We sell furnished dollhouse rooms and single miniatures to adult collectors, and they keep asking for a rococo vanity cabinet with a mirror.
We want 200 a year from a small miniature-furniture workshop.

1. It needs a closed cupboard, a counter on top and a mirror above the counter. The cupboard must take goods through a clear opening at least 55 mm wide and 35 mm high. The mirror must show at least 50 mm of width and 35 mm of height.
2. Besides the counter and the cupboard, it needs at least four separate open places for ornaments.
3. It stands loose against a room wall. Limits are 185 mm high, 155 mm wide and 60 mm deep, handles included.
4. It weighs no more than 100 g, so that it stays in our cheap parcel class with its packing.
5. The counter carries 5 N of miniature dishes spread over it, and every other shelf carries 1 N. A fingertip may press with 10 N on a door, on a handle or on the top of the mirror surround while the other hand holds the cabinet. Nothing may break.
6. Empty, it stays upright on a 5 degree slope, leaning forward or backward, with the cupboard open or shut.
7. The cupboard opens by at least 80 degrees and stays where it is left. It must not bind in living rooms that are dry in winter and damp in summer.
8. The look is rococo: openwork scrolls, wavy edges, cream with gold. From the front no screw, hinge or joint may show.
9. The workshop cost is at most 45 euros each. There is no money for moulds or dies, and nobody in the shop carves by hand.

The designer's answer:

The loads are small, but so are the sections. Dishes on the counter are easy. The two hard cases are a 10 N finger on an open door and the same finger on the top of the mirror surround. The third problem is the look: openwork without carving or moulds.

That last point settles the process. Cast resin would give real relief, but it needs moulds. I cut all the woodwork as flat frets with a laser, so a scroll costs only cutting time, and paint the flat wood cream. Cream alone would miss the gold in the brief, so the scrolls are edged in gold by brush. Solid wood would snap across the grain where the scrolls narrow to around 2 mm. It would also swell by perhaps 1% across a 37 mm door, or 0.4 mm, which is nearly all of any decent door gap. Birch plywood avoids both.

One sheet thickness for all structural pieces keeps the cutting cheap. At 3 mm I estimate 79 g for the whole cabinet. At 4 mm the plywood gains a third, about 24 g, and breaks the 100 g limit. At 2 mm a hole for a hinge pin of about 1.2 mm leaves under 0.4 mm of wood on each side. So it is 3 mm.

**One back from floor to crest**

The mirror surround could be a separate frame standing on the counter. A 10 N push at its top, 80 mm above the counter, puts 800 N mm into the joint. Two tenons 10 mm wide and 3 mm thick would see 800 / (20 x 9 / 6) = 27 MPa. I make the back one panel instead, 164 mm high, with the mirror window, the crest and two splayed rear feet in it. Its weakest level is about 93 mm up, where the openings and mortises leave some 26 mm of wood: 10 x 69 / (26 x 9 / 6) = 18 MPa, before the small mirror shelf and its brackets help. Plywood takes that along its face grain but not safely across it, so the grain must run upright.

The back also squares the case. The sides, counter and shelves enter it with 10 mm tenons in mortises 0.2 mm larger (longer slots for the corner shelves), and the tenon tips are chamfered 0.8 mm to find their way in.

The sides stand 75 mm apart and carry the front legs, whose feet reach 44.5 mm forward of the back. The cupboard floor is at 36 mm and the counter top at 82 mm. Outside each side there is room for two open corner shelves. A hollow-fronted shelf ties the legs below the cupboard, and a shelf sits under the mirror. That makes six open places.

**Keeping a 3 mm door on its pins**

Leaf hinges would show, and their nails would split a 3 mm edge. I hang each door on two upright pins in the middle of its thickness, driven in through floor and counter and painted over. The upper pin crosses the 0.5 mm gap between door and counter, where bright steel would catch the eye, so the pins are blackened before they are driven.

The door opens until its face meets the wavy front edge of the side, which stands up to 13.3 mm ahead of the hinge axis. With a door reaching 35 mm from its axis, a 10 N finger gives 10 x 35 / 13.3 = 26 N on the side and up to about 22 N on the lower pin. A single door across the cupboard would reach about 72 mm and roughly double both, so I use two doors.

The pin's length follows from crushing in the door, where the peak pressure is about four times the mean. Birch takes about 10 MPa here. A stock 1.2 x 8 pin leaves 5 mm in the door: 4 x 22 / (1.2 x 5) = 15 MPa. A 10 mm pin gives 10.5 MPa. A 12 mm pin has 9 mm in the door and gives 8.1 MPa, so I buy ISO 2338 1.2 x 12.

The hinge axis is 2.1 mm from the side. A square door edge would sweep 2.12 mm and rub, so the hinge edge is half round. The gaps are 0.6 mm at the hinge side and 0.5 mm between the doors, which leaves room for paint. A 0.5 mm heel round the lower pin carries the door on the floor.

To hold a door where it is left, I weigh a magnet against friction. A magnet only holds it shut. So the last 1.5 mm of the upper pin turns, waxed, in a 1.1 mm hole, while the rest of the door runs in 1.25 mm holes. I estimate 3 to 8 N mm of friction. The weight of a door, if the cabinet is tilted on its face, gives about 0.5 N mm. A small stop, tenoned into the floor behind the meeting edges, ends the closing.

The doors are pierced by a cartouche and backed with 1 mm plywood. The left one has a small knob, turned from brass bar and nickel plated. The right one is hooked open with a fingertip.

**A lobed mirror without cut glass**

Glass cut to a lobed outline is a special order that would eat into the 45 euros, and 2 mm of it would weigh about 13 g, high up and at the rear. I let the fretted window give the outline and put 0.1 mm aluminised polyester film behind it, on 1 mm dark card. The film laps the window by at least 1.5 mm and stays clear of the small piercings. The card is larger and makes most of those look dark.

**Making and assembly**

The laser cuts all plywood, film and card. The counter also goes to the router for two housings in its underside, the doors' hinge edges are rounded, and the pin holes in floor, counter and doors are drilled. The plywood's edges are sanded, primed and painted.

The stop and apron are glued to the floor, then floor and bottom shelf go between the sides. This case goes into the back while the glue is wet. The counter slides on from the front, its housings running over tongues on the sides. Each corner shelf enters a long slot in the back and slides 3 mm sideways into the side. Brackets and mirror shelf follow. Joints are filled, the carcass is painted cream, and the scrolls on it and on the doors are edged in gold. Only then are the doors hung, right before left, with pins pushed up through the floor and down through the counter. The mirror goes in last.

**Check against the brief**

1. Met. The cupboard is 75 mm wide, with about 65 mm between the open doors, and 40 mm clear above the stop. The window shows about 57 x 43 mm.
2. Met, with six open places.
3. Met: about 164 mm high, 140 mm wide and 54 mm deep with the doors shut.
4. Met by estimate, 79 g; to be weighed with paint.
5. Not yet shown. The spread 5 N gives 5 x 75 / (8 x 45 x 9 / 6) = 0.7 MPa in the counter between the sides, and 1 N does no more to any shelf: met. The open door is the tight case, 8.1 MPa in the door against about 10, and the lower pin's short grip in the floor is unproven. By the same sum its 3 mm there see 4 x 22 / (1.2 x 3) = 24 MPa, but there the pin presses along the plies, not across them as in the door, and birch plywood bears about 60 MPa that way. A shut door pressed at its top corner springs inward, by an estimated 2.6 mm, because its only stop is at the bottom. Pressed sideways, the knob's 1.25 mm neck sees about 54 MPa, which brass bears; its glued shank is unproven. The rail over the mirror window bends across the upright grain: as a simple beam it sees 5 x 19 / (6 x 9 / 6) = 10.6 MPa where it is only 6 mm deep, 10 mm left of the middle, and 3 mm birch plywood bears only about 10 that way. So the crest isn't shown to hold, and that rail must be deeper.
6. Met by estimate: it tips at about 15 degrees backward and over 25 degrees forward with the doors open.
7. The doors open 92.5 degrees: met. Staying put and not binding are to be tested, since the friction depends on a fit of about 0.1 mm.
8. Scrolls, wavy edges and cream with gold: met. The gold is brushed on, which adds hand time. Filler and paint hide the joints, but 0.5 mm of each upper hinge pin stays bare in the gap between door and counter. The counter's edge stands about 10 mm ahead of the pin, so an eye more than atan(0.5 / 10) = 3 degrees above the gap can't see it. From lower down only the blackening hides it, in the shadow of the gap: to be judged on the painted sample.
9. Not costed. One main sheet, no moulds or dies, stock pins and film in place of glass all serve it.

Some weak spots stay open. A load bunched at the counter's edge can tip the cabinet: about 4 N at the middle of the front, about 3 N at the outer ends. A stiff door needs up to 0.25 N at the knob, and a push of about 0.2 N there starts to tip a loose cabinet backward, so stiff doors are worked in when hung. The film is soft and will dent if poked. I have yet to ask the buyer about the tipping and the film; failing a yes, the front feet must move outward and forward, and the film needs a clear cover.

The model that follows gives each piece one colour, so it leaves out the gold edging and shows the pins' painted ends black. Next:

1. Deepen the rail over the window, then press the crest, the knob and an open door with 10 N; release waits for this.
2. Paint a sample in full, with blackened pins, and try its doors in dry and damp air; release waits for this too.
3. Cost it all against the 45 euros before release.

design.py (build123d, millimetres) builds the pieces and their assembly, and ends with product, the parts list, where each made piece names the folder of its shop programs. Its other words: bodies: what moves as one, the first standing still; joins: how the copies of a body hold; joints: a tree, each at 0 in the pose drawn; holds_by: the pair that keeps a setting, or hand, or load; stops: copies that meet at the end of a range; order: each copy with the way it comes from, and how far; show: about six seconds of the product at work; carries: the load of its use; yearly: how many are made in a year; spec: the ratings, loads, sizes and flows of such a product.

FILE: design.py
"""Rococo dollhouse sideboard with mirror: fret-cut plywood, tenoned, glued and painted."""
from itertools import pairwise

from build123d import *


# Stock
T = 3                                   # birch plywood of the panels, drum-sanded to within 0.05 of this before it is cut
THIN = 1                                # plywood of the door panels, card of the mirror backing
FOIL = 0.1                              # mirror film: polyester, aluminised on its rear face

# Carcass: y = 0 is the front of the back; heights are to the top faces
BOTTOM_Z, FLOOR_Z, MIDDLE_Z, COUNTER_Z, SHELF_Z = 15, 36, 46.5, 82, 103
INNER_X = 37.5                          # inside of the sides
OUTER_X = INNER_X + T
SIDE_X = INNER_X + T / 2
SIDE_H = COUNTER_Z - T
FLOOR_DEPTH = 43
BRACKET_X = 23.5
BRACKET_H = SHELF_Z - T - COUNTER_Z

# Glued tenons, stopped with filler and painted over; those that end against wood are short by the play
TENON, PLAY = 10, 0.2
LEAD = 0.8                              # chamfered tips lead the tenons into the back
MID_TENONS = (-14, 14)                  # x, into the back
CORNER_TENON = 9                        # outward from the side, into the back
END_TENONS = (-OUTER_X - CORNER_TENON, OUTER_X + CORNER_TENON)
CORNER_SLOT = TENON + T + 1             # a corner shelf enters the back, then slides home into the side
SIDE_TENONS = (24, 64)                  # z, into the back
REAR_TENON, FRONT_TENON = -11, -25      # y, into the sides
STUB_L, STUB_H = 30, 1.5                # tongue on each side, and the depth of its housing in the counter, open to the rear
STUB_R = 1.2                            # corners of the housing
EAR_X = 61.5                            # edge of the back where the counter's ends pass it

# Doors: hung in the painted carcass, on pins that are driven in flush through floor and counter and painted over
GAP, HINGE_GAP = 0.5, 0.6
DOOR_W, DOOR_H = INNER_X - HINGE_GAP - GAP / 2, SIDE_H - FLOOR_Z - 2 * GAP
DOOR_Z = FLOOR_Z + GAP                  # a heel round the lower pin stands on the floor and keeps this gap
PIVOT_X, PIVOT_Y = INNER_X - HINGE_GAP - T / 2, -36
DOOR_SWING = 92.5                       # the door's face meets the side
PIN_D, PIN_L = 1.2, 12                  # ISO 2338 pin
TIGHT_D, RUN_D = 1.1, 1.25              # drilled for it: tight in floor and counter, running in the door
SNUG_L = 1.5                            # the upper pin's waxed tip turns in a tight hole: a door stays where it is left
DOOR_HOLES = [                          # mouth, way, diameter, depth; a pin punched on into them frees the door
    (-GAP, 1, RUN_D, PIN_L), (DOOR_H, -1, RUN_D, PIN_L - T - GAP - SNUG_L), (DOOR_H, -1, TIGHT_D, PIN_L - GAP)]
PANEL_W, PANEL_H, PANEL_R = 30, 33, 2
PANEL_X, PANEL_Z = 18, 56.5
STOP_L, STOP_H = 20, 3                  # tenoned into the floor
KNOB_X, KNOB_Z, KNOB_HOLE = 3.4, 54, 1.5
ROSE_D, ROSE_T, KNOB_H = 4.8, 0.5, 4.1
KNOB_ARCS = [(1, -130), (0.6, 90), (0.8, -40), (0.6, 70)]   # radius and turn: ball, neck, boss, cove
SHANK_D, SHANK_L = KNOB_HOLE - 0.05, 2.5

# Fret patterns: a start, then strokes from cusp to cusp. One point is a line, two an arc, more a scroll.
BACK = [
    [(-50.5, 102)], [(-48, 102.3), (-45.8, 101), (-45, 97.5), (-46, 92.5), (-49, 88.5), (-53, 87), (-57, 87.5), (-59.7, 89.3)],
    [(-62.2, 86), (-EAR_X, COUNTER_Z)], [(-EAR_X, SIDE_H)],
    [(-60.5, 72), (-63.5, 64.5)],                                     # hollow under the counter
    [(-66.3, 61), (-65.3, 56.5)], [(-68.5, 49), (-67.5, 41)],
    [(-62.5, 35), (-59, 27), (-59.5, 20), (-62.5, BOTTOM_Z)],         # waist between the shelves
    [(-62.5, BOTTOM_Z - T)], [(-65.5, 9.5), (-66, 6.5), (-64, 3.3), (-62.5, 0)], [(-57.5, 0)],
    [(-54.5, 5.5), (-48, 8)], [(0, 8)]]                               # arch between the feet
CREST = [
    [(50.5, 102)], [(52.8, 110), (49.2, 118)],
    # right wing
    [(50.6, 118.8), (51, 120.3)], [(49.3, 120.4), (47.9, 122), (47.7, 124.5), (49.5, 126.4), (52.6, 125.8)],
    [(53.1, 126.8), (52.6, 127.8)], [(54.5, 131.5), (53.7, 135.6)], [(52.4, 132.7)], [(52.4, 134.6), (51.7, 136)],
    [(50.2, 133.5), (47.5, 130.6), (43, 129.3), (39.3, 130), (38, 131.6), (38.2, 133.3), (37, 134.7), (34.8, 135)],
    # beads and feathers of the right shoulder
    [(35.6, 138), (34.2, 140.7)], [(33.7, 144), (31, 145.7)], [(29.6, 148.2), (26.5, 148.8)], [(25.9, 149.6), (26, 150.6)],
    [(24, 151.6), (21.6, 151.6)], [(22.2, 152.8), (21.3, 154), (18, 154.9), (15.8, 154.4)], [(16.8, 156)],
    [(14.3, 156.2), (12, 155.1), (9, 154)],
    # crown
    [(10.1, 156.4), (8.3, 158.2)], [(8.7, 159.2), (8.1, 160.8), (8.7, 162.7), (7.4, 164), (5.6, 163.3)],
    [(3.4, 162.6), (2.4, 160.7), (3.1, 158.8), (4.9, 157.8)], [(4.3, 156.1), (1.5, 154.9), (-2, 154.7), (-4.6, 156.2), (-4.7, 158.5), (-2.2, 159.6)],
    [(-0.6, 158.3), (1.1, 159.4), (1.3, 162), (-0.8, 164), (-4, 163.5), (-6, 161.7)], [(-8, 161), (-9.4, 159.5), (-9.5, 157.3), (-9.9, 155.5)],
    # leaves of the left shoulder
    [(-13, 157.3), (-16.6, 155.1)], [(-19.8, 155.3), (-21.8, 156.4), (-23.1, 156), (-23.4, 154.6)], [(-24.3, 153.9), (-24.5, 152.8)],
    [(-26.7, 152.6), (-28.6, 152.9), (-29.8, 151.8), (-29.5, 150.2), (-29.3, 148.1)],
    [(-31.8, 147.3), (-34, 146.2), (-36, 146.1), (-37.3, 145), (-36.8, 143.2), (-35, 142.5)], [(-34.4, 140.7)],
    [(-36.5, 140.2), (-38.8, 138.9), (-41.7, 139.2)], [(-40.6, 136.4), (-37.7, 135.3)], [(-36.7, 134.5), (-35.4, 134.2)],
    # left wing
    [(-35.4, 133.3)], [(-38.3, 132.3), (-38.8, 128.8)], [(-43.7, 128.9), (-47.7, 131.8)], [(-49.2, 130.2)], [(-51.8, 132.4), (-53.2, 135.7)],
    [(-54.8, 134.7), (-54.8, 132.7)], [(-55.8, 130.6), (-54.6, 128.4)],
    [(-55.8, 126.7), (-55.8, 124.2), (-54.2, 123), (-51.5, 124.3), (-49.3, 123.2), (-48.9, 120.5), (-50.4, 118.8), (-52.6, 118)],
    [(-52.2, 116), (-50.8, 114.7)], [(-53.3, 108.3), (-50.5, 102)]]
WINDOW = [
    [(-8.3, 107.5)], [(-7, 111), (-2.7, 110.6)], [(0.8, 113.2), (3.7, 109.6)],
    [(5.4, 107.8), (10, 107), (16, 108.2), (22, 111.6), (26.3, 117), (28.4, 123.5), (27.8, 129.2), (25, 132), (22, 133.5)],
    [(23.2, 134.6), (24.8, 135)], [(24.7, 136.7)], [(27, 137.9), (27.4, 140.4), (25.2, 143.6), (21.3, 145.5)], [(22.2, 147)],
    [(18.5, 149), (13.5, 149.6), (10.4, 148.3), (9.6, 146.6), (9.9, 145)], [(7, 144.4), (5, 146.2)],
    [(2, 145.6), (-1.5, 144.9), (-4.2, 145.6), (-4.8, 147.3), (-5.1, 149)], [(-6, 147.7)],
    [(-9, 149.2), (-13, 149.8), (-19, 148.7), (-24.5, 145), (-28.2, 139.5), (-28.8, 134.8), (-27.3, 131.9)],
    [(-26.2, 130.2), (-26.9, 128.2)], [(-26.2, 127.5), (-26.1, 126.5)], [(-28.9, 119.3), (-24.8, 112.7)], [(-23.2, 114.2)],
    [(-20.5, 109.8), (-15.5, 107.1), (-11, 106.9), (-8.3, 107.5)]]
SCROLL_OPENING = [
    [(43.5, 87.5)], [(41, 92), (40, 98), (41, 103), (44, 106.7), (47.8, 107.4)], [(47.8, 111), (46, 114.2)], [(44.5, 111.7), (41.5, 111)],
    [(41.2, 113.8), (39.6, 115.8), (36.6, 115.5), (34.7, 113.3), (36.3, 110.5)], [(35.6, 108.2), (33.8, 106.3)],
    [(35.6, 101.5), (32.7, 96.4)], [(29.7, 97), (27.4, 95), (27.2, 91.6), (28.8, 89), (31, 88.2)],
    [(31.5, 91), (33.4, 92.4), (37, 91.2), (43.5, 87.5)]]
PIERCINGS = [
    # under the mirror shelf
    [[(-5, 88.2)], [(-2.7, 87.4), (-0.4, 87.2)], [(1.4, 89), (3.6, 87)], [(4.8, 88.3), (6.3, 88)],
     [(8, 85.8), (11.5, 85.4), (15.1, 87.6), (15.9, 92), (14.8, 95.2), (12.6, 96), (10.9, 94.9)], [(9.2, 94.8), (8.3, 96.2)],
     [(7, 94.8), (5.3, 96), (3, 96.8), (-3, 95.7), (-6.2, 95.7), (-8, 96.7)], [(-9, 95), (-10.5, 94.2), (-12, 95.4), (-13.6, 96.1)],
     [(-15.6, 93.4), (-16.2, 89.8), (-14, 86.6), (-10, 85.2), (-7, 86.3), (-5, 88.2)]],
    # under the left and the right wing
    [[(-32.7, 117.7)], [(-32.9, 122), (-32.5, 126.5)], [(-33.5, 127.4), (-34.7, 126), (-35, 124), (-34.6, 122.6)], [(-37.5, 122.1), (-39.7, 123.7)],
     [(-42, 123.1), (-44.2, 123.5)], [(-43.5, 121.3), (-43.8, 119.1)], [(-40.3, 119.8), (-37, 119.3)], [(-35.8, 120.3)], [(-34.4, 118.8), (-32.7, 117.7)]],
    [[(33.2, 118.3)], [(38.6, 120.8), (44.5, 120.6)], [(44, 122.7), (44.7, 124.8)], [(40.5, 125.1)], [(39.8, 123.7), (38.2, 123.2)],
     [(37.7, 122), (36.3, 121.6)], [(35.4, 125.3), (33, 129)], [(33.4, 124), (33.2, 118.3)]],
    # spandrels under the window
    [[(-28.8, 110.4)], [(-27.2, 108.6), (-25, 107.4)], [(-25, 106)], [(-27.3, 106.6), (-29.7, 106.6)], [(-29.1, 108.4), (-28.8, 110.4)]],
    [[(29.5, 111.4)], [(27.1, 108.5), (24.3, 106)], [(27.3, 107.2), (30.6, 107.9)], [(29.8, 109.6), (29.5, 111.4)]],
    [[(-1.6, 108.6)], [(-2.5, 106.8), (-3.6, 105.1)], [(1, 105.1)], [(-0.4, 106.8), (-1.6, 108.6)]]]
EYELET_D, EYELETS = 2.4, [(-24.4, 149.5), (-30.3, 143.7), (-33, 137.3)]
BEADS = [(27.8, 146.1, 2.6, 2.2, 0), (30.5, 143, 2.6, 2.2, 0), (31.8, 138.1, 3.4, 2.4, 35)]     # x, z, length, width, slant
MIRROR = [                                                          # laps the window and clears the piercings
    [(-11, 104.8)], [(-4.4, 104.8)], [(-1.6, 109)], [(1.8, 104.8)], [(9, 104.8)], [(24, 110.5), (30.2, 124)], [(30.2, 134)],
    [(25.9, 146), (13, 151.5)], [(-12, 151.5)], [(-25.4, 146.7), (-30.7, 134)], [(-30.7, 120)], [(-25, 109.2), (-11, 104.8)]]
BACKING = [                                                         # darkens the small piercings but the lowest eyelet
    [(-29, 103.5)], [(29, 103.5)], [(31.5, 108), (32.5, 114)], [(32.5, 131)], [(33.8, 138), (32.2, 143.9)],
    [(28.3, 147.6), (21.5, 150.6), (13, 153), (0, 153.5), (-14, 153.5), (-25, 151.3)], [(-32.3, 144.2)],
    [(-31.5, 137), (-32, 130)], [(-32, 114)], [(-31.3, 108), (-29, 103.5)]]
SIDE = [
    [(0, SIDE_H)], [(-44, SIDE_H)], [(-45.3, 75), (-44.3, 71.5)], [(-42.3, 69), (-42, 65.5), (-43.7, 61), (-45.3, 57.5), (-44.5, 54.8)],
    [(-47.3, 51.5), (-49, 47), (-49.3, 42), (-48, 36.5), (-44.5, 30), (-39.5, 22.5), (-37.3, 17.5), (-37, 15)],
    [(-38.5, 13), (-39.3, 9), (-40.7, 5.7)], [(-44.7, 4.5), (-44.5, 0)], [(-40, 0)],
    [(-36.5, 3), (-33, 7), (-28, 8)], [(0, 8)]]                     # arch behind the leg
COUNTER = [
    [(EAR_X + PLAY, 0)], [(EAR_X + PLAY, T)], [(68, T)], [(69.6, 0.5), (69.9, -4), (69, -9), (66.3, -16)], [(65.9, -19), (65, -21.5)],
    [(61, -22.5), (58, -25.5), (56, -31), (53.7, -38), (51, -43.3), (46.5, -46), (42, -46.2), (39, -44.7)],
    [(37, -46.7)], [(32, -45.8), (26, -45), (18, -46), (9, -49), (0, -50.3)]]
MIDDLE_SHELF = [
    [(0, 0)], [(27.5, 0)], [(27, -8), (23, -15.5)], [(22.6, -18.5), (21.7, -21.3)],
    [(18, -23), (15, -27), (13, -33), (11, -39), (7.5, -43.7), (3.5, -45.7), (0, -46.3)]]
LOWER_SHELF = [[(0, 0)], [(22, 0)], [(21.5, -4), (19, -9.5), (14, -16), (7.5, -22.5), (3, -28), (1.5, -32)], [(0, -32)]]
BOTTOM_SHELF = [[(INNER_X, 0)], [(INNER_X, -35.5)], [(30, -32), (18, -28.5), (0, -27.5)]]
MIRROR_SHELF = [
    [(32.7, 0)], [(32.5, -3), (31, -5.5)], [(30, -8.7), (27, -9)], [(25.5, -11), (22, -11.2), (17, -10), (9, -11.8), (0, -13)]]
BRACKET = [
    [(0, 0)], [(0, BRACKET_H)], [(-9.5, BRACKET_H)], [(-9, 15.3), (-7.5, 13.3)], [(-9.7, 11.5), (-8, 9)],
    [(-5.5, 7.8), (-5.3, 6), (-6.8, 4.3), (-6.5, 2.5)], [(-8.3, 1.7), (-9.3, 0)]]
APRON = [
    [(INNER_X - PLAY / 2, 0)], [(INNER_X - PLAY / 2, -4.3)], [(35, -4.3), (30, -3.3), (22, -2.8), (15, -3.3), (10.5, -4.3), (9.3, -3.2)],
    [(7.5, -4.2), (3, -3.9)], [(0, -5)]]
CARTOUCHE = [
    [(26.5, 26)], [(26, 30), (23.6, 33.4), (19.8, 34), (17.3, 32.2), (15.3, 30.3), (13.3, 31.5)], [(11.3, 30.2), (8.8, 31)],
    [(6.2, 25.5), (6, 19)], [(7.8, 20.6)], [(7.5, 16.6), (8.3, 13), (11, 10.4), (14.2, 9.3)], [(14.8, 6.5), (18.3, 6.3)],
    [(19, 8.8), (20.8, 10.3)], [(21.2, 11.8), (22.2, 12.7)], [(23, 11.6)], [(24.6, 13), (26.5, 12)], [(27.4, 14.3), (29.6, 14.8)],
    [(30.3, 18), (30.2, 21.4)], [(27.7, 23), (28.4, 25.7)], [(26.5, 26)]]


def strokes(pattern):
    return [[before[-1], *stroke] for before, stroke in pairwise(pattern)]


def symmetric(pattern):
    """A pattern that ends on the centre line, continued by its mirror image."""
    *half, last = strokes(pattern)
    middle, *other = [[(-x, y) for x, y in stroke[::-1]] for stroke in (last, *half[::-1])]
    level = len(last) == 2 and last[0][1] == last[1][1]
    return [*pattern[:-1], middle[-1:] if level else last[1:] + middle[1:], *[stroke[1:] for stroke in other]]


def fret(pattern):
    """The face inside a pattern; a line closes it if it is open."""
    closed = pattern if pattern[-1][-1] == pattern[0][0] else [*pattern, pattern[0]]
    with BuildSketch() as face:
        with BuildLine():
            for points in strokes(closed):
                {2: Line, 3: ThreePointArc}.get(len(points), Spline)(*points)
        make_face()
    return face.sketch


def tenon():
    """Along +y from its shoulder, with a chamfered tip."""
    with BuildSketch() as tab:
        Rectangle(TENON, T, align=(Align.CENTER, Align.MIN))
        chamfer(tab.vertices().group_by(Axis.Y)[-1], LEAD)
    return tab.sketch


def shelf_plan(face, into_back=(), into_sides=()):
    """A level panel's face with its tenons."""
    with BuildSketch() as plan:
        add(face)
        if into_back:
            with Locations([(x, 0) for x in into_back]):
                add(tenon())
        if into_sides:
            with Locations(into_sides):
                Rectangle(T, TENON)
    return plan.sketch


def panel(face, thickness=T):
    with BuildPart() as piece:
        with BuildSketch():
            add(face)
        extrude(amount=thickness)
    return piece.part


def make_back():
    level = [(0, BOTTOM_Z), *[(x, COUNTER_Z) for x in MID_TENONS + END_TENONS], *[(x, SHELF_Z) for x in MID_TENONS]]
    corners = [(way * (OUTER_X + CORNER_TENON + T / 2), z) for way in (-1, 1) for z in (BOTTOM_Z, MIDDLE_Z)]
    upright = [(x, z) for x in (-SIDE_X, SIDE_X) for z in SIDE_TENONS]
    upright += [(x, COUNTER_Z + BRACKET_H / 2) for x in (-BRACKET_X, BRACKET_X)]
    with BuildPart() as back:
        with BuildSketch():
            add(fret(CREST + symmetric(BACK)[1:]))
            add([fret(pattern) for pattern in (WINDOW, SCROLL_OPENING, *PIERCINGS)], mode=Mode.SUBTRACT)
            mirror(fret(SCROLL_OPENING), about=Plane.YZ, mode=Mode.SUBTRACT)
            with Locations(EYELETS):
                Circle(EYELET_D / 2, mode=Mode.SUBTRACT)
            for x, z, length, width, slant in BEADS:
                with Locations((x, z)):
                    Ellipse(length / 2, width / 2, slant, mode=Mode.SUBTRACT)
            with Locations([(x, top - T / 2) for x, top in level]):
                Rectangle(TENON + PLAY, T + PLAY, mode=Mode.SUBTRACT)
            with Locations([(x, top - T / 2) for x, top in corners]):
                Rectangle(CORNER_SLOT, T + PLAY, mode=Mode.SUBTRACT)
            with Locations(upright):
                Rectangle(T + PLAY, TENON + PLAY, mode=Mode.SUBTRACT)
        extrude(amount=T)
    return back.part


def make_side():
    with BuildPart() as side:
        with BuildSketch():
            add(fret(SIDE))
            with Locations([(0, z) for z in SIDE_TENONS]):
                add(tenon(), rotation=-90)
            with Locations((0, SIDE_H)):
                Rectangle(STUB_L, STUB_H - PLAY, align=(Align.MAX, Align.MIN))
            with Locations([(y, top - T / 2) for y in (REAR_TENON, FRONT_TENON) for top in (BOTTOM_Z, FLOOR_Z, MIDDLE_Z)]):
                Rectangle(TENON + PLAY, T + PLAY, mode=Mode.SUBTRACT)
        extrude(amount=T)
    return side.part


def counter_blank():
    return shelf_plan(fret(symmetric(COUNTER)), MID_TENONS + END_TENONS)


def make_counter():
    with BuildPart() as counter:
        add(panel(counter_blank()))
        with BuildSketch(), Locations((-SIDE_X, 0), (SIDE_X, 0)):
            RectangleRounded(T + PLAY, 2 * (STUB_L + STUB_R), STUB_R)
        extrude(amount=STUB_H, mode=Mode.SUBTRACT)
        with Locations((-PIVOT_X, PIVOT_Y), (PIVOT_X, PIVOT_Y)):
            Hole(TIGHT_D / 2)
    return counter.part


def floor_blank():
    with BuildSketch() as board:
        Rectangle(2 * INNER_X, FLOOR_DEPTH, align=(Align.CENTER, Align.MAX))
        with Locations((0, PIVOT_Y + T)):
            Rectangle(TENON + PLAY, T + PLAY, mode=Mode.SUBTRACT)
    return shelf_plan(board.sketch, into_sides=[(x, y) for x in (-SIDE_X, SIDE_X) for y in (REAR_TENON, FRONT_TENON)])


def make_floor():
    with BuildPart() as floor:
        add(panel(floor_blank()))
        with Locations((-PIVOT_X, PIVOT_Y), (PIVOT_X, PIVOT_Y)):
            Hole(TIGHT_D / 2)
    return floor.part


def make_bottom_shelf():
    tenons = [(PLAY - SIDE_X, FRONT_TENON), (SIDE_X - PLAY, FRONT_TENON)]
    return panel(shelf_plan(fret(symmetric(BOTTOM_SHELF)), [0], tenons))


def make_middle_shelf():
    return panel(shelf_plan(fret(MIDDLE_SHELF), [CORNER_TENON], [(-T / 2, REAR_TENON), (-T / 2, FRONT_TENON)]))


def make_lower_shelf():
    return panel(shelf_plan(fret(LOWER_SHELF), [CORNER_TENON], [(PLAY - T / 2, REAR_TENON)]))


def make_mirror_shelf():
    return panel(shelf_plan(fret(symmetric(MIRROR_SHELF)), MID_TENONS))


def make_bracket():
    with BuildPart() as bracket:
        with BuildSketch():
            add(fret(BRACKET))
            with Locations((0, BRACKET_H / 2)):
                add(tenon(), rotation=-90)
        extrude(amount=T)
    return bracket.part


def make_apron():
    return panel(fret(symmetric(APRON)))


def door_blank():
    with BuildSketch() as blank:
        Rectangle(DOOR_W, DOOR_H, align=Align.MIN)
        with Locations((DOOR_W, 0)):                                # heel
            Rectangle(T, GAP, align=Align.MAX)
        add(fret(CARTOUCHE), mode=Mode.SUBTRACT)
    return blank.sketch


def make_right_door():
    with BuildPart() as door:
        with BuildSketch(Plane.XZ.offset(GAP)):                     # half-round hinge edge
            Rectangle(DOOR_W - T / 2, T, align=Align.MIN)
            with Locations((DOOR_W - T / 2, T / 2)):
                Circle(T / 2)
        extrude(amount=-DOOR_H - GAP)
        add(panel(door_blank()), mode=Mode.INTERSECT)
        for mouth, way, diameter, depth in DOOR_HOLES:
            with Locations(Location((DOOR_W - T / 2, mouth, T / 2), (90 * way, 0, 0))):
                Hole(diameter / 2, depth)
    return door.part


def make_left_door():
    """The right door turned over, and drilled for the knob."""
    with BuildPart() as door:
        add(make_right_door())
        with Locations((KNOB_X - GAP / 2, KNOB_Z - DOOR_Z)):
            Hole(KNOB_HOLE / 2)
    return door.part


def make_door_panel():
    with BuildPart() as door_panel:
        with BuildSketch():
            RectangleRounded(PANEL_W, PANEL_H, PANEL_R)
        extrude(amount=THIN)
    return door_panel.part


def make_door_stop():
    with BuildPart() as stop:
        with BuildSketch():
            Rectangle(STOP_L, STOP_H, align=(Align.CENTER, Align.MIN))
            Rectangle(TENON, T, align=(Align.CENTER, Align.MAX))
        extrude(amount=T)
    return stop.part


def knob_contour():
    """Radius and height, from the tip of the ball to the rim of the rose."""
    with BuildLine() as contour:
        at, heading = (0, KNOB_H), (1, 0)
        for radius, turn in KNOB_ARCS:
            arc = JernArc(at, heading, radius, turn)
            at, heading = arc @ 1, arc % 1
        Line(at, (ROSE_D / 2, ROSE_T))
    return contour.edges()

def make_knob():
    with BuildPart() as knob:
        with BuildSketch(Plane.XZ):
            with BuildLine():
                add(knob_contour())
                Polyline((ROSE_D / 2, ROSE_T), (ROSE_D / 2, 0), (SHANK_D / 2, 0), (SHANK_D / 2, -SHANK_L), (0, -SHANK_L), (0, KNOB_H))
            make_face()
        revolve(axis=Axis.Z)
    return knob.part


def make_mirror():
    return panel(fret(MIRROR), FOIL)


def make_mirror_backing():
    return panel(fret(BACKING), THIN)


def make_pivot_pin():
    with BuildPart() as pin:
        Cylinder(PIN_D / 2, PIN_L, align=(Align.CENTER, Align.CENTER, Align.MIN))
        chamfer(pin.edges().filter_by(GeomType.CIRCLE), PIN_D / 10)
    return pin.part

if __name__ == "__main__":
    FACING, TURNED, EDGE_ON, OVER = (90, 0, 0), (90, 180, 0), (90, 90, 0), (0, 180, 0)
    DOOR_FRONT, DOOR_REAR = PIVOT_Y - T / 2, PIVOT_Y + T / 2
    side, bracket, door_panel, pin = make_side(), make_bracket(), make_door_panel(), make_pivot_pin()
    middle_shelf, lower_shelf = make_middle_shelf(), make_lower_shelf()
    pin_heights = (FLOOR_Z - T, COUNTER_Z - PIN_L)
    assembly = Compound(children=[
        Location((0, T, 0), FACING) * make_back(),  # Back-1
        *[Location((x, 0, 0), EDGE_ON) * side for x in (-OUTER_X, INNER_X)],  # Side
        Location((0, 0, SIDE_H)) * make_counter(),  # Counter-1
        Location((0, 0, FLOOR_Z - T)) * make_floor(),  # Floor-1
        Location((0, T - FLOOR_DEPTH, FLOOR_Z - T), FACING) * make_apron(),  # Apron-1
        Location((0, 0, BOTTOM_Z - T)) * make_bottom_shelf(),  # Bottom shelf-1
        Location((-OUTER_X, 0, MIDDLE_Z), OVER) * middle_shelf,  # Middle shelf-1
        Location((OUTER_X, 0, MIDDLE_Z - T)) * middle_shelf,  # Middle shelf-2
        Location((-OUTER_X, 0, BOTTOM_Z), OVER) * lower_shelf,  # Lower shelf-1
        Location((OUTER_X, 0, BOTTOM_Z - T)) * lower_shelf,  # Lower shelf-2
        *[Location((x - T / 2, 0, COUNTER_Z), EDGE_ON) * bracket for x in (-BRACKET_X, BRACKET_X)],  # Bracket
        Location((0, 0, SHELF_Z - T)) * make_mirror_shelf(),  # Mirror shelf-1
        Location((0, T + FOIL, 0), FACING) * make_mirror(),  # Mirror-1
        Location((0, T + FOIL + THIN, 0), FACING) * make_mirror_backing(),  # Mirror backing-1
        Location((0, DOOR_REAR + T, FLOOR_Z), FACING) * make_door_stop(),  # Door stop-1
        Location((-GAP / 2, DOOR_FRONT, DOOR_Z), TURNED) * make_left_door(),  # Left door-1
        Location((GAP / 2, DOOR_REAR, DOOR_Z), FACING) * make_right_door(),  # Right door-1
        *[Location((x, DOOR_REAR + THIN, PANEL_Z), FACING) * door_panel for x in (-PANEL_X, PANEL_X)],  # Door panel
        Location((-KNOB_X, DOOR_FRONT, KNOB_Z), FACING) * make_knob(),  # Knob-1
        *[Location((x, PIVOT_Y, z)) * pin for x in (-PIVOT_X, PIVOT_X) for z in pin_heights],  # Pivot pin
    ])

PAINTED = ["Back", "Side", "Counter", "Floor", "Apron", "Bottom shelf", "Middle shelf", "Lower shelf", "Bracket", "Mirror shelf",
           "Door stop", "Left door", "Right door", "Door panel"]
GLUED = {
    "Back-1": ["Side-1", "Side-2", "Counter-1", "Floor-1", "Bottom shelf-1", "Middle shelf-1", "Middle shelf-2", "Lower shelf-1",
               "Lower shelf-2", "Bracket-1", "Bracket-2", "Mirror shelf-1", "Mirror-1", "Mirror backing-1"],
    "Side-1": ["Counter-1", "Floor-1", "Apron-1", "Bottom shelf-1", "Middle shelf-1", "Lower shelf-1"],
    "Side-2": ["Counter-1", "Floor-1", "Apron-1", "Bottom shelf-1", "Middle shelf-2", "Lower shelf-2"],
    "Floor-1": ["Apron-1", "Door stop-1"],
    "Mirror-1": ["Mirror backing-1"],
    "Bracket-1": ["Counter-1", "Mirror shelf-1"],
    "Bracket-2": ["Counter-1", "Mirror shelf-1"],
    "Left door-1": ["Door panel-1", "Knob-1"],
    "Right door-1": ["Door panel-2"]}
DRIVEN = {"Floor-1": ["Pivot pin-1", "Pivot pin-3"], "Counter-1": ["Pivot pin-2", "Pivot pin-4"]}
CREAM = "#d9d2b4 paint"
LEFT, RIGHT, FRONT, REAR, BELOW, ABOVE = [-1, 0, 0], [1, 0, 0], [0, -1, 0], [0, 1, 0], [0, 0, -1], [0, 0, 1]


def put(copies, way, travel=10):
    return {"put": copies, "from": way, "travel": travel}


product = {
    "name": "Rococo dollhouse sideboard with mirror",
    "yearly": 200,
    "pieces": {
        **{name: {"folder": name.lower().replace(" ", "_"), "material": "plywood", "finish": CREAM} for name in PAINTED},
        "Mirror": {"folder": "mirror", "material": "PET", "finish": "bright aluminium"},
        "Mirror backing": {"folder": "mirror_backing", "material": "card", "finish": "dark brown card"},
        "Knob": {"folder": "knob", "material": "brass C360", "finish": "nickel"},
        "Pivot pin": {"bought": f"ISO2338 {PIN_D}x{PIN_L}", "finish": "black oxide"}},     # its outer end is painted over
    "bodies": {"carcass": ["Back-1"],
               "left door": ["Left door-1", *GLUED["Left door-1"]],
               "right door": ["Right door-1", *GLUED["Right door-1"]]},
    "joins": [[first, second, how] for how, held in (("glue", GLUED), ("press", DRIVEN)) for first, others in held.items() for second in others],
    "joints": [
        {"name": "left door", "type": "hinge", "on": "carcass", "moves": "left door", "at": [-PIVOT_X, PIVOT_Y, FLOOR_Z],
         "axis": BELOW, "range": [0, DOOR_SWING], "holds_by": ["Pivot pin-2", "Left door-1"]},
        {"name": "right door", "type": "hinge", "on": "carcass", "moves": "right door", "at": [PIVOT_X, PIVOT_Y, FLOOR_Z],
         "axis": ABOVE, "range": [0, DOOR_SWING], "holds_by": ["Pivot pin-4", "Right door-1"]}],
    "stops": [
        {"joint": "left door", "at": 0, "between": ["Left door-1", "Door stop-1"]},
        {"joint": "left door", "at": DOOR_SWING, "between": ["Left door-1", "Side-1"]},
        {"joint": "right door", "at": 0, "between": ["Right door-1", "Door stop-1"]},
        {"joint": "right door", "at": DOOR_SWING, "between": ["Right door-1", "Side-2"]}],
    "order": [
        {"group": "case", "steps": [    # goes into the back while its glue is wet
            {"put": ["Floor-1"]}, put(["Door stop-1"], ABOVE), put(["Apron-1"], BELOW), put(["Side-1"], LEFT),
            put(["Bottom shelf-1"], RIGHT), put(["Side-2"], RIGHT)]},
        {"group": "left door", "steps": [{"put": ["Left door-1"]}, put(["Door panel-1"], REAR), put(["Knob-1"], FRONT)]},
        {"group": "right door", "steps": [{"put": ["Right door-1"]}, put(["Door panel-2"], REAR)]},
        {"group": "mirror", "steps": [{"put": ["Mirror backing-1"]}, put(["Mirror-1"], FRONT)]},
        {"put": ["Back-1"]}, put(["@case"], FRONT), put(["Counter-1"], FRONT, 60),
        *[{"put": [f"{shelf}-{n}"], "path": [[way * (T + PLAY), 0, 0], [0, -10, 0]]}
          for shelf in ("Lower shelf", "Middle shelf") for n, way in ((1, -1), (2, 1))],
        put(["Bracket-1", "Bracket-2"], FRONT, 60), put(["Mirror shelf-1"], FRONT, 60),
        # the carcass is painted here, cream and then gold on the edges of the scrolls
        put(["@right door"], FRONT, 20), put(["Pivot pin-3"], BELOW, 15), put(["Pivot pin-4"], ABOVE, 15),
        put(["@left door"], FRONT, 20), put(["Pivot pin-1"], BELOW, 15), put(["Pivot pin-2"], ABOVE, 15),
        put(["@mirror"], REAR)],
    "show": [{"move": {"left door": 90}, "seconds": 1.5}, {"move": {"right door": 90}, "seconds": 1.5},
             {"move": {"right door": 0}, "seconds": 1.5}, {"move": {"left door": 0}, "seconds": 1.5}],
    "carries": [{"on": ["Counter-1"], "newtons": 5},
                *[{"on": [shelf], "newtons": 1} for shelf in ("Mirror shelf-1", "Floor-1", "Middle shelf-2", "Lower shelf-2", "Bottom shelf-1")]],
    "spec": {"size": [140, 54, 164], "loads": [     # a fingertip, while the other hand holds the carcass
        {"joint": "left door", "newtons": 10}, {"joint": "right door", "newtons": 10},
        {"on": "Knob-1", "newtons": 10, "way": FRONT}, {"on": "Back-1", "newtons": 10, "way": REAR, "at": [-2, 0, 162]}]},
}
